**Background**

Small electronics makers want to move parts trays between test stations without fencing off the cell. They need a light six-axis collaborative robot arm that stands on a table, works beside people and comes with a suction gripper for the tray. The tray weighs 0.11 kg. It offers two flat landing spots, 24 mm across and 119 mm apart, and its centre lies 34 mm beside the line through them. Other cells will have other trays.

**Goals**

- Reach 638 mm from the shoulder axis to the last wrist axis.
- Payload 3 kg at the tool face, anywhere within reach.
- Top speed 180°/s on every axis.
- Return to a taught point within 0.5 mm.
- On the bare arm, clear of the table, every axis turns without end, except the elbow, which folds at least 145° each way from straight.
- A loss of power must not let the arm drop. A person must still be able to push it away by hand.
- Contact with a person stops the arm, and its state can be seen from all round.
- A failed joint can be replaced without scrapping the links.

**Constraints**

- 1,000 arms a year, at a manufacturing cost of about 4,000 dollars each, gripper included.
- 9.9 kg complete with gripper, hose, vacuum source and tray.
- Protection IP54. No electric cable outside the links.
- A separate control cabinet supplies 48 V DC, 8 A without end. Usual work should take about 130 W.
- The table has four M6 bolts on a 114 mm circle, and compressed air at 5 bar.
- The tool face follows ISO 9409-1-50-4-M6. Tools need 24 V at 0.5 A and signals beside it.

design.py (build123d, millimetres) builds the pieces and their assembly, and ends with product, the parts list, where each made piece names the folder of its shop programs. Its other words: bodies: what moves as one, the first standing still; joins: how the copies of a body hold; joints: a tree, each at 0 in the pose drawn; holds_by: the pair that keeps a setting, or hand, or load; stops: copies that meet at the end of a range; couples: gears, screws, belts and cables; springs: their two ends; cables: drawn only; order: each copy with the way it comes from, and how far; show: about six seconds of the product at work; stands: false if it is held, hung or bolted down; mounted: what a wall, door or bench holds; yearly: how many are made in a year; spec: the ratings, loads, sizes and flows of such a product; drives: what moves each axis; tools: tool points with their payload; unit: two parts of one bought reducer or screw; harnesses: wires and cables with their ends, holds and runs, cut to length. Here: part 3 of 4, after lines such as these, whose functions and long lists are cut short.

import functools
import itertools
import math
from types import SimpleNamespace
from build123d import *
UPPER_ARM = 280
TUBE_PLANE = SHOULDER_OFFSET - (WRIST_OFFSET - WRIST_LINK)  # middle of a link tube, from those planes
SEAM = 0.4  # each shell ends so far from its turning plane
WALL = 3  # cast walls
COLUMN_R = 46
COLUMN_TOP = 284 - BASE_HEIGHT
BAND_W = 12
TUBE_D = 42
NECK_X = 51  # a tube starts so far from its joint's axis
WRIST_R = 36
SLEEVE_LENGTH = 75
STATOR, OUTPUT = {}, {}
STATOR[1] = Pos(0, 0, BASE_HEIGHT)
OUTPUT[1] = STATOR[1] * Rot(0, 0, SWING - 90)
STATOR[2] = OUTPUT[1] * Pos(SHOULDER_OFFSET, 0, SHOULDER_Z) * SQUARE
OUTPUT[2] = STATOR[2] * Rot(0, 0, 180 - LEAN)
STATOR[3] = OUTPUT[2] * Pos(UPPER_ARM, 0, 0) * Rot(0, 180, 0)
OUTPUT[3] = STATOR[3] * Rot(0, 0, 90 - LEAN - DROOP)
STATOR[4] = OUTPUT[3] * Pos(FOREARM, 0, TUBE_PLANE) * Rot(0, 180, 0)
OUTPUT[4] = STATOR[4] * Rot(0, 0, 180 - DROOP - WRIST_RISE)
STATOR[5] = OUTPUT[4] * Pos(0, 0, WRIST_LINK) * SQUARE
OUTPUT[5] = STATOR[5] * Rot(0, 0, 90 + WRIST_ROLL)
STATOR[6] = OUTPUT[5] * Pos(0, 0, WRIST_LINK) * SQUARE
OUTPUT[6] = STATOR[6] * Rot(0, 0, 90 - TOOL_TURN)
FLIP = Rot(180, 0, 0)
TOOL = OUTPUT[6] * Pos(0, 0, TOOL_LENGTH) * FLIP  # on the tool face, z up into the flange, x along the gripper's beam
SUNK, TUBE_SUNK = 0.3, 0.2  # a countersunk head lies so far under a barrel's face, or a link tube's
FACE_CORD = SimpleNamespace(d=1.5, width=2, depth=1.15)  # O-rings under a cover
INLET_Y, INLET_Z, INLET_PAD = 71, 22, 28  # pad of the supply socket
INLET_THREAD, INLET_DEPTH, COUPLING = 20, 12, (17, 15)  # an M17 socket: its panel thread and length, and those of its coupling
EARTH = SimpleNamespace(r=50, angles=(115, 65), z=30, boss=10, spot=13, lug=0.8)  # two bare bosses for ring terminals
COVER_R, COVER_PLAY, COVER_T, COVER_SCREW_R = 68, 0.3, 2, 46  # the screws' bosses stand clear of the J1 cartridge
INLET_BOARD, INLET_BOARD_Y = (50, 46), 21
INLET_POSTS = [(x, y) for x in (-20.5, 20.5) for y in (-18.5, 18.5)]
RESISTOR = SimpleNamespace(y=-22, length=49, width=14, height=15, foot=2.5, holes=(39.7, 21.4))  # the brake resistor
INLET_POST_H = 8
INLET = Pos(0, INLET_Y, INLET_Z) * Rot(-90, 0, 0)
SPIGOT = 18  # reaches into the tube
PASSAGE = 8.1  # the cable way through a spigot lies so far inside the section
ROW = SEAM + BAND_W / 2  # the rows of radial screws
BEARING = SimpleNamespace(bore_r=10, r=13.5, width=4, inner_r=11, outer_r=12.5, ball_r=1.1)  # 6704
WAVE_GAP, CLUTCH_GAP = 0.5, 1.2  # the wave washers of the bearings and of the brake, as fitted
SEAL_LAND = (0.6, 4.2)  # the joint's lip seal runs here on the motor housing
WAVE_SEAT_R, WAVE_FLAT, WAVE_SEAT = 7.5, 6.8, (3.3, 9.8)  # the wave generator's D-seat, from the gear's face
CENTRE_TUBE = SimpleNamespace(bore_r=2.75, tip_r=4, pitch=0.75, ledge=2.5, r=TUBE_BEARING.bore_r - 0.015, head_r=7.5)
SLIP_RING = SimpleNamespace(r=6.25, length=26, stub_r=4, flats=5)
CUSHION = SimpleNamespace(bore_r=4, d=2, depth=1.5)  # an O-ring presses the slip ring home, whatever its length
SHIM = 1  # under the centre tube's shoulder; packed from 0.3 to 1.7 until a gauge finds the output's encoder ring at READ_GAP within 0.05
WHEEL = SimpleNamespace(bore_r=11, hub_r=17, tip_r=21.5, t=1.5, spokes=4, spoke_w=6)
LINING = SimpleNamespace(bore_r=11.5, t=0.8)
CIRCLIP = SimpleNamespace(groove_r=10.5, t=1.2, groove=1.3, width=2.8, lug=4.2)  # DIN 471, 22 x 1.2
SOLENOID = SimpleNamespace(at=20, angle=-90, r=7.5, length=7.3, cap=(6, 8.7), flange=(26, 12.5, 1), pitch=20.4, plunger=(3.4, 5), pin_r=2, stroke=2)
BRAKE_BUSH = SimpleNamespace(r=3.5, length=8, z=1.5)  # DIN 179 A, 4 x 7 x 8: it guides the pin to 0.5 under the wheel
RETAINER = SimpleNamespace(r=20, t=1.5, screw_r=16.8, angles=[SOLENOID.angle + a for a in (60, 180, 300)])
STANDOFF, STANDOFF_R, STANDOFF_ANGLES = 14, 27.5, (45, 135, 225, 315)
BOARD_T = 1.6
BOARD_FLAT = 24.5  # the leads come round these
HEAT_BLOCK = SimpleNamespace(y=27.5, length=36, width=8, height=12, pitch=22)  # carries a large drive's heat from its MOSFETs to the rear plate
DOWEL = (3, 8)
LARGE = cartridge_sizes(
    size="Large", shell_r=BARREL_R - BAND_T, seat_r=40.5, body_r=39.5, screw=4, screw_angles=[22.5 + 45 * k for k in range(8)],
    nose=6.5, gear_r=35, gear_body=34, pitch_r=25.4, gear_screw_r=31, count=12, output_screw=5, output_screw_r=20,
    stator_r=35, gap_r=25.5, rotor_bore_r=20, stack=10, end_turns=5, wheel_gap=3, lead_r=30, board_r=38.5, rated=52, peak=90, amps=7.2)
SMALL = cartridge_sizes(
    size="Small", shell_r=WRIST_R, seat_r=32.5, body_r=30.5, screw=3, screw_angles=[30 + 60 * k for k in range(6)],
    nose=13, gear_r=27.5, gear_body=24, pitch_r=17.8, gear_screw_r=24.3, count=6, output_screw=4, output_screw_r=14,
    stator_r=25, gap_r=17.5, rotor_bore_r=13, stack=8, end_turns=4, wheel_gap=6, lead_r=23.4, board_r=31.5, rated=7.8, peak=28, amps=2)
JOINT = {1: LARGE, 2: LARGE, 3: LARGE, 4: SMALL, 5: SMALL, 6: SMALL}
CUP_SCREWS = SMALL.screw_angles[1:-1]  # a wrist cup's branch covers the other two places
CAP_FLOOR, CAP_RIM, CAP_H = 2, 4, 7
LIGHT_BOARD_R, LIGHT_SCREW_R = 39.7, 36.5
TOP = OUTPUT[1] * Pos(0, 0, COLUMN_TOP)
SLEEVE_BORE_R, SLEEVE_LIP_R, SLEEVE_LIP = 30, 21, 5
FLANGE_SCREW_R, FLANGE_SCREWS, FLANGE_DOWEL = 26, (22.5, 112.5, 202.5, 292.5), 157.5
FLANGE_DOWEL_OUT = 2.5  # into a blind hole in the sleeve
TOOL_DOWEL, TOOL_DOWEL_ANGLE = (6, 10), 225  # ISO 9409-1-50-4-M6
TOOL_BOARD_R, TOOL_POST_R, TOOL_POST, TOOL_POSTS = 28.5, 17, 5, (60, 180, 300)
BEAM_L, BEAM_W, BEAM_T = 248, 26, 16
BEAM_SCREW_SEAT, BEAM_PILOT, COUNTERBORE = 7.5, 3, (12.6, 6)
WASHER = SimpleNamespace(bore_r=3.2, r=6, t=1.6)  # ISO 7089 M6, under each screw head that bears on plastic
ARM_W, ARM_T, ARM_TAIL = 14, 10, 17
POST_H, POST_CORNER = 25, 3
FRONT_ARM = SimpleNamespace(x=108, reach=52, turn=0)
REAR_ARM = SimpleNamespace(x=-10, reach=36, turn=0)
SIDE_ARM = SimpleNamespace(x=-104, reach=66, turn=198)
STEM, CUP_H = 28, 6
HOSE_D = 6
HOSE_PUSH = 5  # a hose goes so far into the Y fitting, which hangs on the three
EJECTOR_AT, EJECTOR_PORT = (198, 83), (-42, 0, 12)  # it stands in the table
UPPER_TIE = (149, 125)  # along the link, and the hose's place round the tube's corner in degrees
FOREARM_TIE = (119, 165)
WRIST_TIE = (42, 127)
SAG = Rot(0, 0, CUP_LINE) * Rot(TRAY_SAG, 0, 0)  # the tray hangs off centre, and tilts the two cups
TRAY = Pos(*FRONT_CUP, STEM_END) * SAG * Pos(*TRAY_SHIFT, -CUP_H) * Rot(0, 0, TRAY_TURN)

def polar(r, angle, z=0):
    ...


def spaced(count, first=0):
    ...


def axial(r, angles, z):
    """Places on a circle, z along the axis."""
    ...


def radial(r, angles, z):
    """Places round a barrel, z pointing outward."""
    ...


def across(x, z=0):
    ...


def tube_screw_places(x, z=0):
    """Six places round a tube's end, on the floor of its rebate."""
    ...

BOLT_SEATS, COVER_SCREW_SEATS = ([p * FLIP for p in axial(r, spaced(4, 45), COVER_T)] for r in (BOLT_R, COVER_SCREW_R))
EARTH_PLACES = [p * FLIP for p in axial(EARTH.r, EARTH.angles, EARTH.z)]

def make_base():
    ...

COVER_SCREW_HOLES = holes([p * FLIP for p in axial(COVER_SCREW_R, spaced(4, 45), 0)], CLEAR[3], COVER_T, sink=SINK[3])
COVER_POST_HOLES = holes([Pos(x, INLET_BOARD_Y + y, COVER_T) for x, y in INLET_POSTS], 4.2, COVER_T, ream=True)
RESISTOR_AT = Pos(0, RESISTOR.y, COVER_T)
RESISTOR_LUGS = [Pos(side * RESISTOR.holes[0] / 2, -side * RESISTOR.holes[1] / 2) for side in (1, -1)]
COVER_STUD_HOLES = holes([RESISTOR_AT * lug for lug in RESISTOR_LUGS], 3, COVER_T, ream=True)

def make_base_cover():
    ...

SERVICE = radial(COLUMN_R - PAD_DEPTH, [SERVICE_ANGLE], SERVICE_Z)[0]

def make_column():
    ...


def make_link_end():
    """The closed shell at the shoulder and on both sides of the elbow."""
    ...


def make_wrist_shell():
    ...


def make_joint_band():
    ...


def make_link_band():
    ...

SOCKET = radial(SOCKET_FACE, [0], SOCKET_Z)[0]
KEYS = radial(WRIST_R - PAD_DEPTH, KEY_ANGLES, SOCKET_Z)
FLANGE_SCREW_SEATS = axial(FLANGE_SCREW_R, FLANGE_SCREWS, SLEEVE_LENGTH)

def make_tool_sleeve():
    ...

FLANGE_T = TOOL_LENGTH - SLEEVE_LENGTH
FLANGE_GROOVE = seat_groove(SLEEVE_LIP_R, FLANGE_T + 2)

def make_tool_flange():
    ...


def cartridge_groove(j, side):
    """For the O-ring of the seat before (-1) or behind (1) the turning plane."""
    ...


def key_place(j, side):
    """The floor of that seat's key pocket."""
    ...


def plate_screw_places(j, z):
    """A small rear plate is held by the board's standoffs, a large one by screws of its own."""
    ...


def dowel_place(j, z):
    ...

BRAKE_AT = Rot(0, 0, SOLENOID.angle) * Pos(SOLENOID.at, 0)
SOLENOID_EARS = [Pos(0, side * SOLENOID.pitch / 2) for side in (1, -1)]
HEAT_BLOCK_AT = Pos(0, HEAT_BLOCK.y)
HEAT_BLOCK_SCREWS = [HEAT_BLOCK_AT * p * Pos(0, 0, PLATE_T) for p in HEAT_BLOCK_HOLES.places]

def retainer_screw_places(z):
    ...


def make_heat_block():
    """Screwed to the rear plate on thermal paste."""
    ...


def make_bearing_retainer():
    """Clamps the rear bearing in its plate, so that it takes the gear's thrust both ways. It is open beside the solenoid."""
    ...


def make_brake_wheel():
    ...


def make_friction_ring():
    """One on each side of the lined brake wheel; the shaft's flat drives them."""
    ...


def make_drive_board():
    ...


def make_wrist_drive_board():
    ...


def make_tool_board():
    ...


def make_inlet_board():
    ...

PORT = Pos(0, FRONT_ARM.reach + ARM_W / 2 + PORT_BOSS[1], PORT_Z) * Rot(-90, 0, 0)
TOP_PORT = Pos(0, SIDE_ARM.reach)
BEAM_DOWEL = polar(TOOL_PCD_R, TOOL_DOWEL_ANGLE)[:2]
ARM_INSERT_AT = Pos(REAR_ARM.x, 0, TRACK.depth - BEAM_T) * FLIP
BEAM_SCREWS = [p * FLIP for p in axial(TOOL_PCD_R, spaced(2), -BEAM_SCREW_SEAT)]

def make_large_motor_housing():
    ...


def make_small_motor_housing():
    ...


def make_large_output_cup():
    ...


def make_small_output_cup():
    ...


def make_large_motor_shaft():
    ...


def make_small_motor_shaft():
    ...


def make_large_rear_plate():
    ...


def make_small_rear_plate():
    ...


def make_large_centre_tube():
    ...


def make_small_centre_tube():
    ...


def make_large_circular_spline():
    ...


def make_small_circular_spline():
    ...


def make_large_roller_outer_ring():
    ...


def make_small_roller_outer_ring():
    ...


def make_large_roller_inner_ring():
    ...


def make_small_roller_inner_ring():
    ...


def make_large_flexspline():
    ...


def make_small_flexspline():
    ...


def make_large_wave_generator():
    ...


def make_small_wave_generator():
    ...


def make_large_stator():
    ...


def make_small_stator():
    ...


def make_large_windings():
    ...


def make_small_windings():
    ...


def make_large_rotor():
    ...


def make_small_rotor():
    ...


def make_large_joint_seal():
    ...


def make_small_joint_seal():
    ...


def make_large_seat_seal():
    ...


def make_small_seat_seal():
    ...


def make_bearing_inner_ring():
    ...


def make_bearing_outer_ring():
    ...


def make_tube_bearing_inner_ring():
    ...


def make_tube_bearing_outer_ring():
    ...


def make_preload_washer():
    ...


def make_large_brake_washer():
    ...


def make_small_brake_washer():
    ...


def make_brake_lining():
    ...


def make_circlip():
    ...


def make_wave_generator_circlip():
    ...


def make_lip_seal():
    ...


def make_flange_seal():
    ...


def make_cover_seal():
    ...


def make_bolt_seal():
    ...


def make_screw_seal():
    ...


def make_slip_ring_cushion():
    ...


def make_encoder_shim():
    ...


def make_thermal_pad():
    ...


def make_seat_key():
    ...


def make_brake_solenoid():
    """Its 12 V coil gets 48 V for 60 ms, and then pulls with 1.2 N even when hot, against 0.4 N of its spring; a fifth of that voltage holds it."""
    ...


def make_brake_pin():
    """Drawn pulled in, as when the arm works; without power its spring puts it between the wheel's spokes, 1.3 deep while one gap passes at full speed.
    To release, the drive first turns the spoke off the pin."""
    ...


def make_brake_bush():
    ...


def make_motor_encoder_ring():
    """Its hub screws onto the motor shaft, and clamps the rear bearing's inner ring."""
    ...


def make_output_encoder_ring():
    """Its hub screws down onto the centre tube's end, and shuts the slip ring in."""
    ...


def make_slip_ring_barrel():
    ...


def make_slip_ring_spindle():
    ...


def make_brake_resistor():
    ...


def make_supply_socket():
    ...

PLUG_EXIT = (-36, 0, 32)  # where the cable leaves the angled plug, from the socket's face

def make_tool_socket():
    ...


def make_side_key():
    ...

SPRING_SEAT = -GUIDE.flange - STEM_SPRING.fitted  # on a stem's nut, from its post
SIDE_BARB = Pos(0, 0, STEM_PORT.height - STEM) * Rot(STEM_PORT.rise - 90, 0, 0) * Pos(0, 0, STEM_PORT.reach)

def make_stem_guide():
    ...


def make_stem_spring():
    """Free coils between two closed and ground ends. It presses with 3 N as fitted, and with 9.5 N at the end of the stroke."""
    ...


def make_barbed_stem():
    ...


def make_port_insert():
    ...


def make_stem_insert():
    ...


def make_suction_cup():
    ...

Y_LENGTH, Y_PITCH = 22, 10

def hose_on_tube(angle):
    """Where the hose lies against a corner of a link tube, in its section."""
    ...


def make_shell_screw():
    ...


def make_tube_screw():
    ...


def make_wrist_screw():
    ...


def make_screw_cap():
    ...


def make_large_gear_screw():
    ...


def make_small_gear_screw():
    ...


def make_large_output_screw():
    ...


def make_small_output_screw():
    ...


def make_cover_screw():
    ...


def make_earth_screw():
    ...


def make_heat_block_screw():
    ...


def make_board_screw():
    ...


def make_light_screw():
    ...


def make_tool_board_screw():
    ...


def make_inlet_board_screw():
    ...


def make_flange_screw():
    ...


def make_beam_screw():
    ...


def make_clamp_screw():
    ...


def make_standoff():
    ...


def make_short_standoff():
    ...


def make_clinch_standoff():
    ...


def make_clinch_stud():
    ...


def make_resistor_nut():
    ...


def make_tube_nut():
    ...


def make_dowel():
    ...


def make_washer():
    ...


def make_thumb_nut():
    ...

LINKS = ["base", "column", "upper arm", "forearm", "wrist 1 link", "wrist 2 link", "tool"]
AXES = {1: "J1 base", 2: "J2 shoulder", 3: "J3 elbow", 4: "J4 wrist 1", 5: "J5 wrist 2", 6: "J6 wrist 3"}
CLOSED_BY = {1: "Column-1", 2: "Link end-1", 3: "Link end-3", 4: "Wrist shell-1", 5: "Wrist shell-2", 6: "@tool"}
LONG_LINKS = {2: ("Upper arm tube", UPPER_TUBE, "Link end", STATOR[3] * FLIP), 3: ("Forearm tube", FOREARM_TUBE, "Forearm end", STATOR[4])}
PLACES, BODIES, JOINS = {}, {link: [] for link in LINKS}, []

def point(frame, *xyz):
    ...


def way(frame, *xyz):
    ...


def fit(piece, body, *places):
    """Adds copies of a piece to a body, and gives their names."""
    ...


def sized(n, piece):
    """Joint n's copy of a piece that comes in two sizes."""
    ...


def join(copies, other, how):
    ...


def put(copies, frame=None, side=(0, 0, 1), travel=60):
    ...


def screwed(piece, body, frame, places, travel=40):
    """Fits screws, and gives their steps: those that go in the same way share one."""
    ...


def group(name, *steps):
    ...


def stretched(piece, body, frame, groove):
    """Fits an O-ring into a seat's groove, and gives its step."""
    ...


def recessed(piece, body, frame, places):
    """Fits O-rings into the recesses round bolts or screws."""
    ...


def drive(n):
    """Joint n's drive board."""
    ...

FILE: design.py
def cartridge(n):
    """Builds joint n's cartridge on the bench. Stator, rotor, linings and seat keys are bonded, but all that wears comes out again."""
    j, at, out, back = JOINT[n], STATOR[n], OUTPUT[n], (0, 0, -1)
    fixed, turning, fast, slipping = LINKS[n - 1], LINKS[n], f"J{n} rotor", f"J{n} brake wheel"

    def one(piece, body, z=0, turn=Pos()):
        return fit(piece.format(j.size), body, (out if body == turning else at) * Pos(0, 0, z) * turn)

    housing = one("{} motor housing", fixed)
    shaft_seal = one("Lip seal", fixed, j.seal_z)
    preload = one("Preload washer", fixed, j.wall_z + BEARING.width - 0.1)
    stack = one("{} stator", fixed, j.stack_z - j.stack)
    coils = one("{} windings", fixed, j.stack_z - j.stack)
    shaft = one("{} motor shaft", fast)
    magnets = one("{} rotor", fast, j.stack_z - j.stack)
    inner, outer = ([one(ring, body, z) for z in (j.wall_z, j.plate_z)] for ring, body in (("Bearing inner ring", fast), ("Bearing outer ring", fixed)))
    steady = one("Tube bearing inner ring", turning, j.tube_bearing_z) + one("Tube bearing outer ring", fast, j.tube_bearing_z)
    wheel = one("Brake wheel", slipping, j.wheel_z - WHEEL.t, Rot(0, 0, SOLENOID.angle + 180 / WHEEL.spokes))
    linings = [one("Brake lining", slipping, z) for z in (j.wheel_z, j.wheel_z - WHEEL.t - LINING.t)]
    friction = [one("Friction ring", fast, z) for z in (j.wheel_z + LINING.t, j.clip_z + CLUTCH_GAP)]
    washer = one("Elbow brake washer" if n == 3 else "{} brake washer", fast, j.clip_z)
    clutch_clip = one("Circlip", fast, j.clip_z - CIRCLIP.t, Rot(0, 0, 180))
    plate = one("{} rear plate", fixed, j.plate_z)
    retainer = one("Bearing retainer", fixed, j.plate_z - RETAINER.t)
    solenoid, pin = (one(piece, body, j.plate_z, BRAKE_AT) for piece, body in (("Brake solenoid", fixed), ("Brake pin", f"J{n} brake pin")))
    bush = one("Brake bush", fixed, j.plate_z + BRAKE_BUSH.z, BRAKE_AT)
    motor_ring = one("Motor encoder ring", fast, j.ring_z)
    cam, cam_clip = one("{} wave generator", fast, j.nose), one("Wave generator circlip", fast, j.nose + WAVE_SEAT[1], Rot(0, 0, 180))
    gear = [one("{} circular spline", fixed, j.nose), one("{} roller outer ring", fixed, j.nose), one("{} roller inner ring", turning, j.nose), one("{} flexspline", turning, j.nose)]
    cup, seal = one("{} output cup", turning), one("{} joint seal", turning, SEAL_LAND[0])
    dowel = fit("Dowel", turning, out * dowel_place(j, j.cup_end - DOWEL[1]))
    tube, nut = one("{} centre tube", turning), one("Tube nut", turning, j.floor_z)
    output_ring = one("Output encoder ring", turning, j.ring_z)
    barrel, spindle = one("Slip ring barrel", turning, j.slip_ring_z), one("Slip ring spindle", fixed, j.slip_ring_z)
    cushion, shim = one("Slip ring cushion", turning, j.pocket_z - CUSHION.depth / 2), one("Encoder shim", turning, j.floor_z - CENTRE_TUBE.ledge - SHIM)
    board = one(drive(n).split("-")[0], fixed, j.board_z, FLIP)
    on_plate, block_steps, pad_steps = at * Pos(0, 0, j.plate_z), [], []
    if j is LARGE:
        block, pad = one("Heat block", fixed, j.plate_z, HEAT_BLOCK_AT), one("Thermal pad", fixed, j.plate_z - HEAT_BLOCK.height, HEAT_BLOCK_AT)
        join(pad, block, "glue")  # its tacky side
        block_steps, pad_steps = [put(block, at, back), *screwed("Heat block screw", fixed, on_plate, HEAT_BLOCK_SCREWS)], [put(pad, at, back)]
    seats = []
    for side, body, frame, piece in ((-1, fixed, at, housing), (1, turning, out, cup)):
        key = fit("Seat key", body, frame * key_place(j, side))
        join(key, piece, "glue")  # retaining compound
        seats += [put(key, frame * key_place(j, side), travel=10), stretched(f"{j.size} seat seal", body, frame, cartridge_groove(j, side))]

    join(inner[0] + inner[1] + steady[1:] + cam, shaft, "press")
    join(shaft_seal, housing, "press")
    join(seal, cup, "press")
    join(bush, plate, "press")
    join(dowel, cup, "press")  # on the bench; it slides into the gear's output ring
    join(stack, housing, "glue")
    join(magnets, shaft, "glue")
    join(linings[0] + linings[1], wheel, "glue")
    return [
        group(f"J{n} wheel", put(wheel), put(linings[0], at), put(linings[1], at, back)),
        group(f"J{n} shaft", put(shaft), put(magnets, at, back), put(inner[0] + outer[0], at),
              *[put(piece, at, back) for piece in (friction[0], [f"@J{n} wheel"], friction[1], washer, clutch_clip, steady)]),
        group(f"J{n} tube", put(tube), put(cushion, at, back), put(barrel + spindle, at, back), put(output_ring, at, back), put(shim, at)),
        group(f"J{n} cup", put(cup), put(dowel, at), put(seal, at, back)),
        group(f"J{n} plate", put(plate), put(bush, at), *block_steps),
        group(f"J{n} cartridge", put(housing), put(shaft_seal, at), put(preload, at, back), put(stack + coils, at, back), put([f"@J{n} shaft"], at, back, 80), put([f"@J{n} plate"], at, back),
              *(screwed("Board screw", fixed, at, plate_screw_places(j, j.plate_z)) if j is LARGE else []),
              *screwed("Standoff", fixed, at, [p * FLIP for p in axial(STANDOFF_R, STANDOFF_ANGLES, j.plate_z)]),
              put(inner[1] + outer[1], at, back), put(retainer, at, back), *screwed("Board screw", fixed, at, retainer_screw_places(j.plate_z - RETAINER.t)),
              put(solenoid + pin, at, back), *screwed("Board screw", fixed, on_plate * BRAKE_AT, [ear * Pos(0, 0, -SOLENOID.flange[2]) * FLIP for ear in SOLENOID_EARS]),
              put(motor_ring, at, back), put(cam, at), put(cam_clip, at), put(sum(gear, []), at),
              *screwed(f"{j.size} gear screw", fixed, at, axial(j.gear_screw_r, spaced(j.count), j.nose + j.gear_body), 50),
              put([f"@J{n} cup"], at),
              *screwed(f"{j.size} output screw", turning, out, axial(j.output_screw_r, j.screw_angles, j.cup_end)),
              put([f"@J{n} tube"], at, back, 120), put(nut, at), *pad_steps, put(board, at, back),
              *screwed("Board screw", fixed, at, [p * FLIP for p in axial(STANDOFF_R, STANDOFF_ANGLES, j.board_z - BOARD_T)]), *seats)]


def screw_row(n, side):
    """The radial screws before (-1) or behind (1) the turning plane of joint n."""
    j, frame, body = JOINT[n], (OUTPUT if side > 0 else STATOR)[n], LINKS[n - (side < 0)]
    places = radial(j.shell_r - SUNK, CUP_SCREWS if j is SMALL and side < 0 else j.screw_angles, side * ROW)
    steps = screwed("Shell screw" if j is LARGE else "Wrist screw", body, frame, places, 20)
    if j is SMALL:
        caps = screwed("Screw cap", body, frame, places, 20)
        for cap, step in zip(caps, steps):
            join(cap["put"], step["put"], "press")
        steps += caps
    return steps


def tube_row(n, x):
    return screwed("Tube screw", LINKS[n], OUTPUT[n], [p * Pos(0, 0, -TUBE_SUNK) for p in tube_screw_places(x, TUBE_PLANE)], 20)


def long_link(n, tube_name, length, end_name, end_place):
    """A link's tube and its far shell, threaded over the bus. Epoxy on the spigots carries the bending moment, at 2.4 MPa under peak torque."""
    body, frame = LINKS[n], OUTPUT[n]
    first, tube, last = fit("Link end", body, frame), fit(tube_name, body, frame * Pos(NECK_X, 0, TUBE_PLANE)), fit(end_name, body, end_place)
    join(first + last, tube, "glue")
    fit("Link band", body, *[frame * across(x, TUBE_PLANE).location for x in (NECK_X, NECK_X + length - BAND_W)])
    return [put(tube, frame, (1, 0, 0)), *tube_row(n, NECK_X + BAND_W / 2), put(last, frame, (1, 0, 0)), *tube_row(n, NECK_X + length - BAND_W / 2)]


INLET_BOARD_AT = Pos(0, INLET_BOARD_Y, INLET_POST_H)

def build_base():
    base, cover, socket = fit("Base", "base", Pos()), fit("Base cover", "base", Pos()), fit("Supply socket", "base", INLET)
    posts, studs = (fit(piece, "base", *[Pos(0, 0, -COVER_T) * p for p in hole.places]) for piece, hole in (("Clinch standoff", COVER_POST_HOLES), ("Clinch stud", COVER_STUD_HOLES)))
    board, resistor = fit("Inlet board", "base", INLET_BOARD_AT), fit("Brake resistor", "base", RESISTOR_AT)
    seal = fit("Cover seal", "base", Pos(0, 0, COVER_T + FACE_CORD.depth / 2))
    join(posts + studs, cover, "press")  # self-clinching: the sheet flows into their groove
    screws = screwed("Inlet board screw", "base", INLET_BOARD_AT, [Pos(x, y, BOARD_T) for x, y in INLET_POSTS])
    nuts = screwed("Resistor nut", "base", RESISTOR_AT * Pos(0, 0, RESISTOR.foot), RESISTOR_LUGS)
    seals = seal + recessed("Bolt seal", "base", Pos(), BOLT_SEATS) + recessed("Screw seal", "base", Pos(), COVER_SCREW_SEATS)
    return [put(base), put(socket, INLET), *screwed("Earth screw", "base", Pos(), [p * Pos(0, 0, EARTH.lug) for p in EARTH_PLACES]),
            group("base floor", put(cover), put(posts + studs, FLIP), put(board, Pos()), *screws, put(resistor, Pos()), *nuts),
            put(seals, FLIP), put(["@base floor"], FLIP), *screwed("Cover screw", "base", Pos(), COVER_SCREW_HOLES.places)]


def build_light():
    cap, ring, button = (fit(piece, "column", TOP) for piece in ("Top cap", "Light ring", "Top button"))
    board, plug = fit("Light board", "column", TOP * Pos(0, 0, CAP_FLOOR)), fit("Service plug", "column", OUTPUT[1] * SERVICE)
    seal, gasket = fit("Cap seal", "column", TOP * Pos(0, 0, -FACE_CORD.depth / 2)), fit("Light gasket", "column", TOP * Pos(0, 0, CAP_FLOOR))
    join(ring, cap, "snap")
    join(plug, ["Column-1"], "snap")
    return [put(seal, TOP), put(cap, TOP), put(board, TOP), *screwed("Light screw", "column", TOP, axial(LIGHT_SCREW_R, spaced(4, 45), CAP_FLOOR + BOARD_T)),
            put(gasket, TOP), put(button, TOP), put(ring, TOP), put(plug, OUTPUT[1] * SERVICE, travel=20)]


TOOL_BOARD = TOOL * Pos(0, 0, FLANGE_T + SLEEVE_LIP + TOOL_POST)


def build_tool_end():
    frame = OUTPUT[6]
    sleeve, flange, socket = fit("Tool sleeve", "tool", frame), fit("Tool flange", "tool", TOOL), fit("Tool socket", "tool", frame * SOCKET)
    keys, board = fit("Side key", "tool", *[frame * key for key in KEYS]), fit("Tool board", "tool", TOOL_BOARD)
    dowel = fit("Dowel", "tool", frame * Pos(*polar(FLANGE_SCREW_R, FLANGE_DOWEL, SLEEVE_LENGTH - FLANGE_DOWEL_OUT)))
    join(keys, sleeve, "glue")  # silicone sealant
    join(dowel, flange, "press")
    return group("tool", group("flange", put(flange), put(dowel, TOOL), stretched("Flange seal", "tool", TOOL, FLANGE_GROOVE)), put(sleeve),
                 put(recessed("Screw seal", "tool", frame, FLANGE_SCREW_SEATS), frame), put(["@flange"], frame),
                 *screwed("Flange screw", "tool", frame, [p * FLIP for p in axial(FLANGE_SCREW_R, FLANGE_SCREWS, SLEEVE_LENGTH - SLEEVE_LIP)], 90),
                 *screwed("Short standoff", "tool", TOOL_BOARD, axial(TOOL_POST_R, TOOL_POSTS, -TOOL_POST), 90), put(board, TOOL, travel=90),
                 *screwed("Tool board screw", "tool", TOOL_BOARD, axial(TOOL_POST_R, TOOL_POSTS, BOARD_T), 90),
                 put(socket, frame * SOCKET), *[put([key], frame * place) for key, place in zip(keys, KEYS)])


Y_FITTING = TOOL * Pos(-6, 111, -41) * Rot(0, 0, 105) * Rot(0, 64, 0) * Rot(0, 0, 90)
ARM_SIZES = {"Front arm": FRONT_ARM, "Rear arm": REAR_ARM, "Side arm": SIDE_ARM}
ARMS = {name: TOOL * Pos(arm.x, 0, -BEAM_T) * Rot(0, 0, arm.turn) for name, arm in ARM_SIZES.items()}
STEM_TURNS = {"front stem": 0, "rear stem": -10, "side stem": 20}  # each slides with its cup, from the underside of its post
STEMS = {body: ARMS[name] * Pos(0, arm.reach, -POST_H) * Rot(0, 0, turn) for (name, arm), (body, turn) in zip(ARM_SIZES.items(), STEM_TURNS.items())}
HOSE_ENDS = {"Hose nipple-1": ARMS["Front arm"] * PORT * Pos(0, 0, 3), "Barbed stem-1": STEMS["rear stem"] * SIDE_BARB}


def melted_in(piece, place, host):
    """Fits a heat-set insert, and gives its step."""
    insert = fit(piece, "tool", place)
    join(insert, host, "press")  # knurled, and melted in
    return put(insert, place, travel=20)


def fitted_arm(name, body, stem_name, tilt, port=None, fittings=()):
    """An arm gets its inserts, fittings, holder and cup on the bench, and then goes under the beam."""
    post, down = STEMS[body], (0, 0, -1)
    arm, stem, cup = fit(name, "tool", ARMS[name]), fit(stem_name, body, post), fit("Suction cup", body, post * Pos(0, 0, -STEM) * tilt)
    holder = fit("Stem guide", "tool", post) + fit("Stem spring", "tool", post * Pos(0, 0, SPRING_SEAT)) + stem
    join(cup, stem, "snap")
    bench = [put(arm), melted_in("Stem insert", post * FLIP, arm)]
    if fittings:
        mouth = ARMS[name] * port
        bench += [melted_in("Port insert", mouth, arm), *[put(fit(piece, "tool", mouth * Pos(0, 0, z)), mouth, travel=20) for piece, z in fittings]]
    return [group(name.lower(), *bench, put(holder, TOOL, down), put(cup, TOOL, down)), put([f"@{name.lower()}"], TOOL, down)]


def on_washers(screw, frame, seats):
    return [*screwed("Washer", "tool", frame, seats), *screwed(screw, "tool", frame, [seat * Pos(0, 0, WASHER.t) for seat in seats], 60)]


def arm_clamp(name, seat):
    """The screw through an arm and the beam's slot, and its thumb nut."""
    return [*on_washers("Clamp screw", ARMS[name], [seat]), put(fit("Thumb nut", "tool", ARMS[name] * Pos(0, 0, BEAM_T)), TOOL, travel=20)]


def build_gripper():
    down = (0, 0, -1)
    flat, sunk = (Pos(0, 0, depth - ARM_T) * FLIP for depth in (0, COUNTERBORE[1]))
    beam, dowel = fit("Gripper beam", "tool", TOOL), fit("Tool dowel", "tool", TOOL * Pos(*BEAM_DOWEL, -TOOL_DOWEL[1] / 2))
    join(dowel, beam, "press")
    join(["Blanking plug-1"], ["Push in fitting-1"], "press")  # held by the fitting's collet; this third stem is a spare, off the vacuum
    return [group("beam", put(beam), melted_in("Arm insert", TOOL * ARM_INSERT_AT, beam), put(dowel, TOOL)),
            put(["@beam"], TOOL, down), *on_washers("Beam screw", TOOL, BEAM_SCREWS),
            *fitted_arm("Front arm", "front stem", "Sprung stem", SAG, PORT, [("Hose nipple", 0)]), *arm_clamp("Front arm", flat),
            *fitted_arm("Rear arm", "rear stem", "Barbed stem", SAG), *on_washers("Arm screw", ARMS["Rear arm"], [sunk]),
            *fitted_arm("Side arm", "side stem", "Barbed stem", Pos(), TOP_PORT, [("Push in fitting", 0), ("Blanking plug", 17)]), *arm_clamp("Side arm", sunk),
            put(fit("Y fitting", "tool", Y_FITTING), TOOL, (0, 1, 0)), put(fit("Tray", "tool", TOOL * TRAY), TOOL, down)]


def build_dressing():
    """Bands over the screw rows, the supply plug, and the ejector and ties of the hose."""
    shells = ["Base-1", "Column-1", "Column-1", "Link end-1", "Link end-2", "Link end-3"]
    mouths = [(LINKS[n - 1 + k], frame) for n in (1, 2, 3) for k, frame in enumerate((STATOR[n] * FLIP, OUTPUT[n]))]
    bands = [fit("Joint band", body, frame * Pos(0, 0, SEAM))[0] for body, frame in mouths] + [f"Link band-{k}" for k in (1, 2, 3, 4)]
    for band, shell in zip(bands, shells + 2 * ["Upper arm tube-1"] + 2 * ["Forearm tube-1"]):
        join([band], [shell], "press")
    ties = [*fit("Upper arm tie", "upper arm", OUTPUT[2] * across(UPPER_TIE[0], TUBE_PLANE).location),
            *fit("Forearm tie", "forearm", OUTPUT[3] * across(FOREARM_TIE[0], TUBE_PLANE).location),
            *fit("Wrist tie", "wrist 1 link", OUTPUT[4] * Pos(0, 0, WRIST_TIE[0]) * Rot(0, 0, WRIST_TIE[1] - 200))]
    for tie, limb in zip(ties, ("Upper arm tube-1", "Forearm tube-1", "Wrist shell-1")):
        join([tie], [limb], "tie")
    # Each band waits on its shell or tube, and is rolled over the screws at the end
    return [*[{"put": [band], "in_place": "threaded"} for band in bands], put(fit("Supply plug", "base", INLET), INLET),
            put(fit("Vacuum ejector", "base", Pos(*EJECTOR_AT)), Pos()), {"put": ties, "in_place": "tied"}]


def build_arm():
    """From the base outward: a cartridge slides into the shell before it, and the next link over its output cup."""
    steps = build_base()
    fit("Column", "column", OUTPUT[1])
    for n in (4, 5):
        fit("Wrist shell", LINKS[n], STATOR[n + 1])
    steps.append(build_tool_end())
    for n in AXES:
        steps += cartridge(n)
        unit, link = put([f"@J{n} cartridge"], STATOR[n], travel=100), put([CLOSED_BY[n]], STATOR[n], travel=100)
        if JOINT[n] is LARGE:
            steps += [unit, *screw_row(n, -1), link, *screw_row(n, 1)]
        else:  # the saddle would hide the second row, so a wrist cartridge takes its link first
            steps += [group(f"J{n} with its link", put(unit["put"]), link, *screw_row(n, 1)), put([f"@J{n} with its link"], STATOR[n], travel=100), *screw_row(n, -1)]
        if n in LONG_LINKS:
            steps += long_link(n, *LONG_LINKS[n])
    return steps + build_light() + build_dressing() + build_gripper()


ORDER = build_arm()

# ---------------------------------------------------------------- wiring
# +48V   control box, 2.7 A in usual work. Its source rises in 50 ms behind the closed relay, gives 8 A without end, and cuts off after a second of up
#        to 12 A. Supply cable, socket, slow 10 A fuse on the inlet board, then AWG18 all the way, from drive board to drive board through the six
#        slip rings, to the tool board; the light board is spliced on in the column. These two have small fuses of their own.
#        Lifting 3 kg at full reach and speed with J2 and J3 takes 7 A. The controller slows a move that would take more than the source gives.
#        Braking feeds this rail: from 52 V the inlet board's chopper burns up to 225 W in the resistor on the base cover, through a fuse and its own thermostat.
# WATCH  is low while the chopper conducts, or its fuse or thermostat is open; after 2 s of that the control box opens the 48 V.
# RUN    48 V at 0.3 A, from a contact of the control box's safety relay over a wire, fuse and damping resistor of its own. It alone feeds the brakes,
#        which lift one after the other, each with 0.5 A for 60 ms.
# +12V   made from RUN alone on each drive board. Nothing else feeds the gate drivers.
# +5V    made from the 48 V on each drive board, for its two encoder read heads. The light board makes 12 V for its LEDs.
# +24V   0.5 A, made on the tool board for the tool socket.
# +3V3   made on each board for its controller and transceiver. The CAN pair runs with the 48 V and ends on the tool board.
# FE     earth. The cable's screen ends on the plug's shell, its earth core on a screw in the base. From a second screw it runs with the bus, and a
#        standoff of each drive board and of the tool board bonds that link. GND is earthed in the control box only, so a chafed lead trips the source.
# Motors (7.2 A or 2 A rated) hang on their drive board's J3, brakes on J4, the windings' thermistors on J5. Its A1 reads the motor's encoder ring and
# A2 the output's: each is absolute by its own two nonius tracks, whose fine poles have no field left at the other head.
# The stop button plugs into the control box. The drives brake, and half a second later the safety relay opens the 48 V and RUN.
# Without RUN no bridge can switch and all brake pins fall in, whatever the controllers do and however the motors feed the 48 V.
BUS = [("+48V", "red"), ("GND", "black"), ("CANH", "yellow"), ("CANL", "green"), ("RUN", "orange"), ("FE", "green-yellow")]
BUS_AMPS = [8, 8, 8, 3, 2.2, 1.3, 0.4]  # in the base, and behind each joint
RUN_AMPS = 0.3
CONTACT_AMPS = 8.5  # Micro-Fit 3.0 on AWG18
SUPPLY_CORES = [("VIN", "red", 18, BUS_AMPS[0]), ("GND", "black", 18, BUS_AMPS[0]), ("CANH", "yellow", 26, 0.05), ("CANL", "green", 26, 0.05),
                ("SAFE", "orange", 24, RUN_AMPS), ("WATCH", "white", 26, 0.01), ("FE", "green-yellow", 18, 0)]  # the seventh is the M17's earth contact
# Each bus lead is long enough to be plugged in while its cartridge is held a hand's width before its shell. A large cartridge's leads end in a plug pair.
# J1's lies under the light. Those of J2 and J3 lie loose in the link's tube, before 160 of slack: lifting the link off draws the pair out of its mouth.
# Cartridges are changed whole; on the bench, a slip ring or drive board comes free once the six contacts are drawn from their housing.
FREE_LENGTHS = {"Inlet": [105, 70], "Resistor leads": [115], "Bus through the base": [190, 145], "Supply cable": [175],
                "motor leads": [38], "brake leads": [33], "thermistor leads": [28], "slip ring leads": [48],
                "J1 output leads": [100, 160], "output leads": [100, 65], "Bus through the column": [33, 35, 125, 165],
                "Bus through the upper arm": [335], "Bus through the forearm": [330],
                "Bus through the wrist 1 link": [175], "Bus through the wrist 2 link": [175], "Bus through the tool": [215],
                "Tool socket leads": [70], "Key 1 leads": [70], "Key 2 leads": [70], "Gripper hose 1": [141], "Gripper hose 2": [56]}
BUS_R, PAIR_X = 2.3, 95
SLACK_LOOP = [(40, -9, 9), (78, -11, 9), (90, -3, 9), (90, 8, 9), (78, 16, 9), (56, 17, 10), (34, 18, 13), (22, 8, 14), (22, -6, 14), (34, -17, 13), (56, -17, 9), (90, -17, 9)]
TWISTED, BRAIDED = {"cover": "twisted"}, {"cover": "braid", "dressed": True}
BLACK_KEY, WHITE_KEY = "a black sleeve, and its length", "a white sleeve, and its length"
HARNESSES = []


def drive_frame(n):
    return STATOR[n] * Pos(0, 0, JOINT[n].board_z) * FLIP


def on_board(board, ref, key=None, threaded=False):
    """threaded: the wires pass a narrow bore or notch first, and then get their housing."""
    return {"board": board, "ref": ref, "fitted_in_place": threaded, **({"keyed": key} if key else {})}


def micro_fit(*socket, **more):
    return on_board(*socket, **more) | {"amps": CONTACT_AMPS}


def plug_pair(n, at, along):
    """The half on joint n's slip ring leads and that on its link's bus. A foam sleeve keeps the pair quiet."""
    half = {"by": "Mini-Fit 2x3", "body": LINKS[n], "at": point(OUTPUT[n], *at)}
    return (half | {"out": way(OUTPUT[n], *-Vector(along)), "fitted_in_place": True, "mates": f"Bus through the {LINKS[n]}.pair"},
            half | {"out": way(OUTPUT[n], *along), "mates": f"J{n} output leads.pair"})


def leads(copy, frame, at, out, pitch, row=(0, 1, 0)):
    return {"on": copy, "by": "lead", "at": point(frame, *at), "out": way(frame, *out), "row": way(frame, *row), "pitch": pitch}


def round_leads(copy, frame, r, count=len(BUS)):
    return {"on": copy, "by": "lead", "at": point(frame, 0, 0, 0), "out": way(frame, 0, 0, 1),
            "pins": {str(k + 1): point(frame, *polar(r, a)) for k, a in enumerate(spaced(count, 45))}}


def bus_cores(amps):
    """Gauge and current of the bus's wires."""
    return 2 * [(18, amps)] + 2 * [(26, 0.05)] + [(24, RUN_AMPS), (18, 0)]


def bus_wires(start, end, amps, without=()):
    return [[net, f"{start}.{k}", f"{end}.{k}", f"AWG{gauge} PTFE {colour}", load]
            for k, ((net, colour), (gauge, load)) in enumerate(zip(BUS, bus_cores(amps)), 1) if net not in without]


def harness(name, after, ends, runs, wires, holds=None):
    """Each run lists its ends, holds and points; the free lengths go in behind the ends and holds."""
    lengths = iter(FREE_LENGTHS[name if name in FREE_LENGTHS else name[3:]])
    runs = [[item for stop in run[:-1] for item in ([stop, next(lengths)] if isinstance(stop, str) else [stop])] + run[-1:] for run in runs]
    if name.startswith(("Bus", "Inlet")) or name.endswith("output leads"):  # twisted all along, for the CAN pair; the long stretches wear a braid over that
        runs = [run if "earth" in run else {"via": run, **(BRAIDED if name.endswith("arm") else TWISTED)} for run in runs]
    HARNESSES.append({"name": name, "after": after, "ends": ends, "holds": holds or {}, "runs": runs, "cables" if isinstance(wires[0], dict) else "wires": wires})


def wire_cartridge(n):
    j, frame, board = JOINT[n], drive_frame(n), drive(n)
    edge = -BOARD_FLAT - 3.5
    harness(f"J{n} motor leads", board, {"coil": leads(sized(n, "windings"), frame, (-j.lead_r, 0, j.board_z - j.lead_z), (0, 0, 1), 1.8), "drive": micro_fit(board, "J3", threaded=True)},
            [["coil", point(frame, edge, -3, -9), point(frame, edge - 0.5, -8, 0), "drive"]],
            [[phase, f"coil.{k}", f"drive.{k}", f"AWG{18 if j is LARGE else 22} PTFE {colour}", j.amps] for k, (phase, colour) in enumerate(zip("UVW", ("blue", "green", "yellow")), 1)])
    harness(f"J{n} thermistor leads", board, {"bead": leads(sized(n, "windings"), frame, (-j.lead_r, 3.2, j.board_z - j.lead_z), (0, 0, 1), 0.8, (1, 0, 0)), "drive": on_board(board, "J5", threaded=True)},
            [["bead", point(frame, edge, 4.5, -7), point(frame, edge - 0.5, 6, 0), "drive"]],
            [["TMOTOR", "bead.1", "drive.1", "AWG30 PTFE white", 0.01], ["GND", "bead.2", "drive.2", "AWG30 PTFE black", 0.01]])
    coil = frame * Pos(*polar(SOLENOID.at, -SOLENOID.angle, 4.5 - STANDOFF)) * Rot(0, 0, 200)
    harness(f"J{n} brake leads", board, {"coil": leads(f"Brake solenoid-{n}", coil, (SOLENOID.r, 0, 0), (1, 0, 0), 1.2), "drive": on_board(board, "J4")},
            [["coil", point(frame, edge + 5, 12, -8), point(frame, edge, 12, -2), "drive"]],
            [["RUN", "coil.1", "drive.1", "AWG28 PTFE red", 0.13], ["BRAKE", "coil.2", "drive.2", "AWG28 PTFE white", 0.13]])
    harness(f"J{n} slip ring leads", board, {"ring": round_leads(f"Slip ring spindle-{n}", frame * Pos(0, 0, BOARD_T), 1.7), "drive": micro_fit(board, "J2", WHITE_KEY, True)},
            [["drive", *[point(frame, *p) for p in ((16, 11, 6), (21, 5.5, 7), (15, 1, 8), (5, 0.5, 8))], "ring"]], bus_wires("drive", "ring", BUS_AMPS[n]))


def into_drive(n):
    """The last points of the bus, on its way to joint n's board."""
    frame = drive_frame(n)
    if JOINT[n] is LARGE:
        return [point(frame, 31, -4, 4)]
    return [point(frame, *p) for p in ((44, 0, -17.5), (29, -1, -10.3), (28.5, -4, -2))]


def stuck(by, copy, frame, at, along=(1, 0, 0), **more):
    return {"by": by, "on": copy, "at": point(frame, *at), "along": way(frame, *along), **more}


def wire_link(n):
    """The bus from joint n's slip ring, through its centre tube and the link, to the next board."""
    j, frame, name, amps = JOINT[n], OUTPUT[n], f"Bus through the {LINKS[n]}", BUS_AMPS[n]
    ring, start = round_leads(f"Slip ring barrel-{n}", frame * Pos(0, 0, j.slip_ring_z + SLIP_RING.length), 1.7), ["ring", point(frame, 0, 0, j.cup_end - 4)]
    board = micro_fit(drive(n + 1) if n < 6 else "Tool board-1", "J1", BLACK_KEY, j is SMALL)
    if j is SMALL:
        if n < 6:  # the next cartridge lies right before the centre tube
            lead = [point(frame, 0, 0, j.cup_end + 5), *into_drive(n + 1)]
        else:  # a turn of slack lies under the output cup; RUN is cut back and sleeved
            lead = [point(TOOL_BOARD, *polar(*p)) for p in ((8, 90, 14.5), (16, 140, 14.5), (20, 190, 14), (21, 240, 13), (20, 290, 12), (17, 340, 10), (15, 40, 9), (8, 100, 8))]
        harness(name, drive(n), {"ring": ring, "next": board}, [[*start, *lead, "next"]], bus_wires("ring", "next", amps, ["RUN"] * (n == 6)))
        return
    side = TUBE_PLANE + TUBE_D / 2 - PASSAGE - BUS_R
    near, far = plug_pair(n, (-22, 0, COLUMN_TOP - 22), (0, -1, 0)) if n == 1 else plug_pair(n, (PAIR_X, 0, TUBE_PLANE + 9), (1, 0, 0))
    rise = [point(frame, *p) for p in ((28, 22, 57), (-5, 32, 75), (-18, 30, 125))] * (n == 1)
    harness(f"J{n} output leads", drive(n), {"ring": ring, "pair": near}, [[*start, point(frame, 7, 0, j.cup_end + 4.5), "cup"], ["cup", *rise, "pair"]],
            bus_wires("ring", "pair", amps), {"cup": stuck("glue", sized(n, "output cup"), frame, (28, 0, j.cup_end + BUS_R))})
    if n in LONG_LINKS:  # the slack is coiled by hand to a flat loop, which lies against the tube's outer wall
        loop = [point(frame, PAIR_X + x, y, TUBE_PLANE + z) for x, y, z in SLACK_LOOP]
        neck = [point(frame, UPPER_ARM - NECK_X + x, 0, side) for x in (-SPIGOT, 10)] * (n == 2)
        harness(name, CLOSED_BY[n], {"pair": far, "next": board}, [["pair", *loop, *neck, *into_drive(n + 1), "next"]],
                bus_wires("pair", "next", amps))
    else:
        splice = {"by": "splice", "body": LINKS[n], "at": point(frame, -20, -29, COLUMN_TOP - 42), "along": way(frame, 0, 0, -1)}
        harness(name, CLOSED_BY[n], {"pair": far, "splice": splice, "next": board, "light": micro_fit("Light board-1", "J1")},
                [["pair", "splice"], ["splice", "wall"], ["wall", *[point(frame, *p) for p in ((-15, -22, 68), (4, -8, 60))], *into_drive(2), "next"],
                 ["splice", *[point(frame, *p) for p in ((-24, -16, 100), (-20, 8, 105), (-6, 12, 140), (-18, 2, 163))], "light"]],
                bus_wires("pair", "splice", amps) + bus_wires("splice", "next", amps) + bus_wires("splice", "light", 0.1, ["RUN", "FE"]),
                {"wall": stuck("tape", "Column-1", frame, polar(COLUMN_R - WALL - BUS_R, -125, COLUMN_TOP - 75), (0, 0, -1))})


def wire_base():
    board = INLET_BOARD_AT
    lugs = [{"on": f"Earth screw-{k}", "by": "ring M4", "at": point(place, 0, 0, 0), "out": way(Pos(), *polar(-1, angle)), "row": way(place, 0, 0, 1)}
            for k, (place, angle) in enumerate(zip(EARTH_PLACES, EARTH.angles), 1)]
    socket = round_leads("Supply socket-1", INLET * Pos(0, 0, -INLET_DEPTH) * FLIP, 3.5, len(SUPPLY_CORES))
    harness("Inlet", "Earth screw-1", {"socket": socket, "board": micro_fit("Inlet board-1", "J1", BLACK_KEY), "earth": lugs[0]},
            [["socket", [-8, 43, INLET_Z + 1], [-30, 22, 24], point(board, -45, -2, 12), "board"], ["socket", [2, 35, 25], [-4, 20, 28], "earth"]],
            [[net, f"socket.{k}", "earth.1" if net == "FE" else f"board.{k}", f"AWG{gauge} PTFE {colour}", amps] for k, (net, colour, gauge, amps) in enumerate(SUPPLY_CORES, 1)])
    tails = leads("Brake resistor-1", RESISTOR_AT, (-RESISTOR.length / 2, 0, RESISTOR.height / 2), (-1, 0, 0), 2)
    harness("Resistor leads", "Inlet board-1", {"board": on_board("Inlet board-1", "J3"), "resistor": tails},
            [["board", [-2, -12, 24], [-22, -12, 27], [-40, -14, 22], [-42, -20, 12], "resistor"]],
            [["BURN", "board.1", "resistor.1", "AWG20 PTFE red", 2], ["DUMP", "board.2", "resistor.2", "AWG20 PTFE white", 2]])
    harness("Bus through the base", "Inlet board-1", {"board": micro_fit("Inlet board-1", "J2", WHITE_KEY), "next": micro_fit(drive(1), "J1", BLACK_KEY), "earth": lugs[1]},
            [["board", point(board, 46, -6, 14), [28, 6, 32], [-2, 2, 35], [-8, 16, 39], [12, 24, 43], [36, 10, 50], "next"],
             ["earth", [6, 14, 29], [-18, 2, 33], [-12, -9, 44], [10, 4, 45], [34, 12, 50], "next"]],
            bus_wires("board", "next", BUS_AMPS[0], ["FE"]) + [["FE", "earth.1", "next.6", "AWG18 PTFE green-yellow", 0]])
    plug = {"on": "Supply socket-1", "drawn": "Supply plug-1", "by": "M17 7", "at": point(INLET, *PLUG_EXIT), "out": [-1, 0, 0]}
    cores = [[net, str(k), str(k), colour + " 1 mm2" * (gauge == 18), amps] for k, (net, colour, gauge, amps) in enumerate(SUPPLY_CORES, 1)]
    harness("Supply cable", "Supply plug-1", {"plug": plug, "box": {"by": "open", "at": [-192, 84, 6], "out": [0.7, 0.3, 0.65]}},
            [["plug", [-115, 103, 33], "box"]], [{"kind": "7x0.25 screened cable, twisted in pairs", "d": 8, "from": "plug", "to": "box", "cores": cores}])


def wire_tool():
    frame = OUTPUT[6]
    nets = zip(("+24V", "GND", "OUT1", "OUT2", "IN1", "IN2", "RSA", "RSB"), ("white", "brown", "green", "yellow", "grey", "pink", "blue", "red"))
    harness("Tool socket leads", "Tool socket-1", {"socket": round_leads("Tool socket-1", frame * SOCKET * Pos(0, 0, -8) * FLIP, 2.2, 8), "board": on_board("Tool board-1", "J2", threaded=True)},
            [["socket", *[point(TOOL_BOARD, *p) for p in ((17, 3, 13), (14, 16, 14), (24, 14, 8), (20, 3, 4))], "board"]],
            [[net, f"socket.{k}", f"board.{k}", f"AWG28 PTFE {colour}", 0.5 if k < 3 else 0.1] for k, (net, colour) in enumerate(nets, 1)])
    key_ways = ((2, 21, 13), (-14, 16, 15), (-20, 18, 11), (-8, 26, 8)), ((-2, -21, 15), (6, -10, 16), (20, -8, 13), (23, -15, 7))
    for k, (key, key_way) in enumerate(zip(KEYS, key_ways), 1):
        harness(f"Key {k} leads", f"Side key-{k}", {"key": leads(f"Side key-{k}", frame * key, (0, 0, -4), (0, 0, -1), 1.2), "board": on_board("Tool board-1", f"J{2 + k}", "a coloured sleeve", True)},
                [["key", *[point(TOOL_BOARD, *p) for p in key_way], "board"]],
                [[f"KEY{k}", "key.1", "board.1", "AWG30 PTFE white", 0.01], ["GND", "key.2", "board.2", "AWG30 PTFE black", 0.01]])
    for k, ((copy, port), side) in enumerate(zip(HOSE_ENDS.items(), (-1, 1)), 1):
        ends = {"cup": {"on": copy, "by": "fitting", "at": point(port, 0, 0, 0), "out": way(port, 0, 0, 1)},
                "y": {"on": "Y fitting-1", "by": "fitting", "at": point(Y_FITTING, side * Y_PITCH / 2, 0, -Y_LENGTH / 2), "out": way(Y_FITTING, 0, 0, -1)}}
        harness(f"Gripper hose {k}", "Y fitting-1", ends, [["cup", *[point(TOOL, 60, 83, -32)] * (k == 1), "y"]], [{"kind": "PU hose 6x4", "d": HOSE_D, "from": "cup", "to": "y"}])


def outside_hose():
    """The cell's vacuum hose. It has slack for the cell's moves only, and comes off for endless turns."""
    # Only its two ends and the three ties hold it; the other points give the shape in which it hangs
    def tied(x, angle):
        y, z = hose_on_tube(angle)
        return x, y, TUBE_PLANE + z

    stops = [("base", Pos(), [point(Pos(*EJECTOR_AT), *EJECTOR_PORT), (120, 82, 13), (60, 68, 18), (0, 66, 42), (-54, 78, 27), (-92, 80, 57), (-104, 76, 115), (-84, 70, 167)]),
             ("column", Pos(), [(-45, 60, 196), (25, 46, 196)]),
             ("upper arm", OUTPUT[2], [(-49, -68, -30), (-72, -61, 0), (-88, -40, 22), (-93, -11, 40), (-79, 24, 56), (-43, 48, 66), (-3, 49, 68), (44, 30, 68),
                                       (112, -7, 66), tied(*UPPER_TIE), (205, -34, 66), (252, -25, 70), (283, -2, 72), (293, 36, 66), (274, 63, 45), (238, 72, 15)]),
             ("forearm", OUTPUT[3], [(101, -25, 2), (106, -36, 31), tied(*FOREARM_TIE), (148, -21, 68), (185, -22, 73), (218, -35, 63), (242, -41, 34)]),
             ("wrist 1 link", OUTPUT[4], [polar(WRIST_R + HOSE_D / 2, WRIST_TIE[1], WRIST_TIE[0]), (-35, 53, 63)]),
             ("tool", TOOL, [(-47, 125, 3), (-25, 127, -19)])]
    path = [(body, Vector(point(frame, *p))) for body, frame, points in stops for p in points] + [("tool", Vector(point(Y_FITTING, 0, 0, Y_LENGTH / 2 - HOSE_PUSH)))]
    ways = [(path[k + 1][1] - path[max(k - 1, 0)][1]).normalized() for k in range(len(path) - 1)] + [way(Y_FITTING, 0, 0, -1)]
    return {"d": HOSE_D, "finish": "#1560c4 plastic", "through": [[body, list(at), list(along)] for (body, at), along in zip(path, ways)]}


wire_base()
for axis_number in AXES:
    wire_cartridge(axis_number)
    wire_link(axis_number)
wire_tool()

if __name__ == "__main__":
    clinch_standoff = make_clinch_standoff()
    clinch_stud = make_clinch_stud()
    inlet_board_screw = make_inlet_board_screw()
    resistor_nut = make_resistor_nut()
    cover_screw = make_cover_screw()
    wrist_shell = make_wrist_shell()
    side_key = make_side_key()
    dowel = make_dowel()
    flange_screw = make_flange_screw()
    short_standoff = make_short_standoff()
    tool_board_screw = make_tool_board_screw()
    large_motor_housing = make_large_motor_housing()
    lip_seal_part = make_lip_seal()
    preload_washer = make_preload_washer()
    large_stator = make_large_stator()
    large_windings = make_large_windings()
    large_motor_shaft = make_large_motor_shaft()
    large_rotor = make_large_rotor()
    bearing_inner_ring = make_bearing_inner_ring()
    bearing_outer_ring = make_bearing_outer_ring()
    tube_bearing_inner_ring = make_tube_bearing_inner_ring()
    tube_bearing_outer_ring = make_tube_bearing_outer_ring()
    brake_wheel = make_brake_wheel()
    brake_lining = make_brake_lining()
    friction_ring = make_friction_ring()
    large_brake_washer = make_large_brake_washer()
    circlip_part = make_circlip()
    large_rear_plate = make_large_rear_plate()
    bearing_retainer = make_bearing_retainer()
    brake_solenoid = make_brake_solenoid()
    brake_pin = make_brake_pin()
    motor_encoder_ring = make_motor_encoder_ring()
    large_wave_generator = make_large_wave_generator()
    wave_generator_circlip = make_wave_generator_circlip()
    large_circular_spline = make_large_circular_spline()
    large_roller_outer_ring = make_large_roller_outer_ring()
    large_roller_inner_ring = make_large_roller_inner_ring()
    large_flexspline = make_large_flexspline()
    large_output_cup = make_large_output_cup()
    large_joint_seal = make_large_joint_seal()
    large_centre_tube = make_large_centre_tube()
    tube_nut = make_tube_nut()
    output_encoder_ring = make_output_encoder_ring()
    slip_ring_barrel = make_slip_ring_barrel()
    slip_ring_spindle = make_slip_ring_spindle()
    drive_board = make_drive_board()
    earth_screw = make_earth_screw()
    bolt_seal = make_bolt_seal()
    screw_seal = make_screw_seal()
    brake_bush = make_brake_bush()
    slip_ring_cushion = make_slip_ring_cushion()
    encoder_shim = make_encoder_shim()
    heat_block = make_heat_block()
    thermal_pad = make_thermal_pad()
    heat_block_screw = make_heat_block_screw()
    wrist_drive_board = make_wrist_drive_board()
    seat_key = make_seat_key()
    large_seat_seal = make_large_seat_seal()
    board_screw = make_board_screw()
    standoff = make_standoff()

    large_gear_screw = make_large_gear_screw()
    large_output_screw = make_large_output_screw()
    shell_screw = make_shell_screw()
    link_end = make_link_end()
    link_band = make_link_band()
    tube_screw = make_tube_screw()
    small_motor_housing = make_small_motor_housing()
    small_stator = make_small_stator()
    small_windings = make_small_windings()
    small_motor_shaft = make_small_motor_shaft()
    small_rotor = make_small_rotor()
    small_brake_washer = make_small_brake_washer()
    small_rear_plate = make_small_rear_plate()
    small_wave_generator = make_small_wave_generator()
    small_circular_spline = make_small_circular_spline()
    small_roller_outer_ring = make_small_roller_outer_ring()
    small_roller_inner_ring = make_small_roller_inner_ring()
    small_flexspline = make_small_flexspline()
    small_output_cup = make_small_output_cup()
    small_joint_seal = make_small_joint_seal()
    small_centre_tube = make_small_centre_tube()
    small_seat_seal = make_small_seat_seal()
    small_gear_screw = make_small_gear_screw()
    small_output_screw = make_small_output_screw()
    wrist_screw = make_wrist_screw()
    screw_cap = make_screw_cap()
    light_screw = make_light_screw()
    joint_band = make_joint_band()
    barbed_stem = make_barbed_stem()
    stem_insert = make_stem_insert()
    stem_guide = make_stem_guide()
    stem_spring = make_stem_spring()
    thumb_nut = make_thumb_nut()
    clamp_screw = make_clamp_screw()
    beam_screw = make_beam_screw()
    plain_washer = make_washer()
    port_insert = make_port_insert()
    suction_cup = make_suction_cup()
    assembly = Compound(children=[
        PLACES["Base"][0] * make_base(),  # Base-1
        PLACES["Base cover"][0] * make_base_cover(),  # Base cover-1
        PLACES["Supply socket"][0] * make_supply_socket(),  # Supply socket-1
        *[at * clinch_standoff for at in PLACES["Clinch standoff"]],  # Clinch standoff
        *[at * clinch_stud for at in PLACES["Clinch stud"]],  # Clinch stud
        PLACES["Inlet board"][0] * make_inlet_board(),  # Inlet board-1
        PLACES["Brake resistor"][0] * make_brake_resistor(),  # Brake resistor-1
        PLACES["Cover seal"][0] * make_cover_seal(),  # Cover seal-1
        *[at * inlet_board_screw for at in PLACES["Inlet board screw"]],  # Inlet board screw
        *[at * resistor_nut for at in PLACES["Resistor nut"]],  # Resistor nut
        *[at * cover_screw for at in PLACES["Cover screw"]],  # Cover screw
        *[at * earth_screw for at in PLACES["Earth screw"]],  # Earth screw
        *[at * bolt_seal for at in PLACES["Bolt seal"]],  # Bolt seal
        *[at * screw_seal for at in PLACES["Screw seal"]],  # Screw seal
        PLACES["Column"][0] * make_column(),  # Column-1
        *[at * wrist_shell for at in PLACES["Wrist shell"]],  # Wrist shell
        PLACES["Tool sleeve"][0] * make_tool_sleeve(),  # Tool sleeve-1
        PLACES["Tool flange"][0] * make_tool_flange(),  # Tool flange-1
        PLACES["Tool socket"][0] * make_tool_socket(),  # Tool socket-1
        *[at * side_key for at in PLACES["Side key"]],  # Side key
        PLACES["Tool board"][0] * make_tool_board(),  # Tool board-1
        *[at * dowel for at in PLACES["Dowel"]],  # Dowel
        PLACES["Flange seal"][0] * make_flange_seal(),  # Flange seal-1
        *[at * flange_screw for at in PLACES["Flange screw"]],  # Flange screw
        *[at * short_standoff for at in PLACES["Short standoff"]],  # Short standoff
        *[at * tool_board_screw for at in PLACES["Tool board screw"]],  # Tool board screw
        *[at * large_motor_housing for at in PLACES["Large motor housing"]],  # Large motor housing
        *[at * lip_seal_part for at in PLACES["Lip seal"]],  # Lip seal
        *[at * preload_washer for at in PLACES["Preload washer"]],  # Preload washer
        *[at * large_stator for at in PLACES["Large stator"]],  # Large stator
        *[at * large_windings for at in PLACES["Large windings"]],  # Large windings
        *[at * large_motor_shaft for at in PLACES["Large motor shaft"]],  # Large motor shaft
        *[at * large_rotor for at in PLACES["Large rotor"]],  # Large rotor
        *[at * bearing_inner_ring for at in PLACES["Bearing inner ring"]],  # Bearing inner ring
        *[at * bearing_outer_ring for at in PLACES["Bearing outer ring"]],  # Bearing outer ring
        *[at * tube_bearing_inner_ring for at in PLACES["Tube bearing inner ring"]],  # Tube bearing inner ring
        *[at * tube_bearing_outer_ring for at in PLACES["Tube bearing outer ring"]],  # Tube bearing outer ring
        *[at * brake_wheel for at in PLACES["Brake wheel"]],  # Brake wheel
        *[at * brake_lining for at in PLACES["Brake lining"]],  # Brake lining
        *[at * friction_ring for at in PLACES["Friction ring"]],  # Friction ring
        *[at * large_brake_washer for at in PLACES["Large brake washer"]],  # Large brake washer
        *[at * circlip_part for at in PLACES["Circlip"]],  # Circlip
        *[at * large_rear_plate for at in PLACES["Large rear plate"]],  # Large rear plate
        *[at * bearing_retainer for at in PLACES["Bearing retainer"]],  # Bearing retainer
        *[at * brake_solenoid for at in PLACES["Brake solenoid"]],  # Brake solenoid
        *[at * brake_pin for at in PLACES["Brake pin"]],  # Brake pin
        *[at * motor_encoder_ring for at in PLACES["Motor encoder ring"]],  # Motor encoder ring
        *[at * large_wave_generator for at in PLACES["Large wave generator"]],  # Large wave generator
        *[at * wave_generator_circlip for at in PLACES["Wave generator circlip"]],  # Wave generator circlip
        *[at * large_circular_spline for at in PLACES["Large circular spline"]],  # Large circular spline
        *[at * large_roller_outer_ring for at in PLACES["Large roller outer ring"]],  # Large roller outer ring
        *[at * large_roller_inner_ring for at in PLACES["Large roller inner ring"]],  # Large roller inner ring
        *[at * large_flexspline for at in PLACES["Large flexspline"]],  # Large flexspline
        *[at * large_output_cup for at in PLACES["Large output cup"]],  # Large output cup
        *[at * large_joint_seal for at in PLACES["Large joint seal"]],  # Large joint seal
        *[at * large_centre_tube for at in PLACES["Large centre tube"]],  # Large centre tube
        *[at * tube_nut for at in PLACES["Tube nut"]],  # Tube nut
        *[at * output_encoder_ring for at in PLACES["Output encoder ring"]],  # Output encoder ring
        *[at * slip_ring_barrel for at in PLACES["Slip ring barrel"]],  # Slip ring barrel
        *[at * slip_ring_spindle for at in PLACES["Slip ring spindle"]],  # Slip ring spindle
        *[at * drive_board for at in PLACES["Drive board"]],  # Drive board
        *[at * brake_bush for at in PLACES["Brake bush"]],  # Brake bush
        *[at * slip_ring_cushion for at in PLACES["Slip ring cushion"]],  # Slip ring cushion
        *[at * encoder_shim for at in PLACES["Encoder shim"]],  # Encoder shim
        *[at * heat_block for at in PLACES["Heat block"]],  # Heat block
        *[at * thermal_pad for at in PLACES["Thermal pad"]],  # Thermal pad
        *[at * heat_block_screw for at in PLACES["Heat block screw"]],  # Heat block screw
        *[at * wrist_drive_board for at in PLACES["Wrist drive board"]],  # Wrist drive board
        *[at * seat_key for at in PLACES["Seat key"]],  # Seat key
        *[at * large_seat_seal for at in PLACES["Large seat seal"]],  # Large seat seal
        *[at * board_screw for at in PLACES["Board screw"]],  # Board screw
        *[at * standoff for at in PLACES["Standoff"]],  # Standoff
        *[at * large_gear_screw for at in PLACES["Large gear screw"]],  # Large gear screw
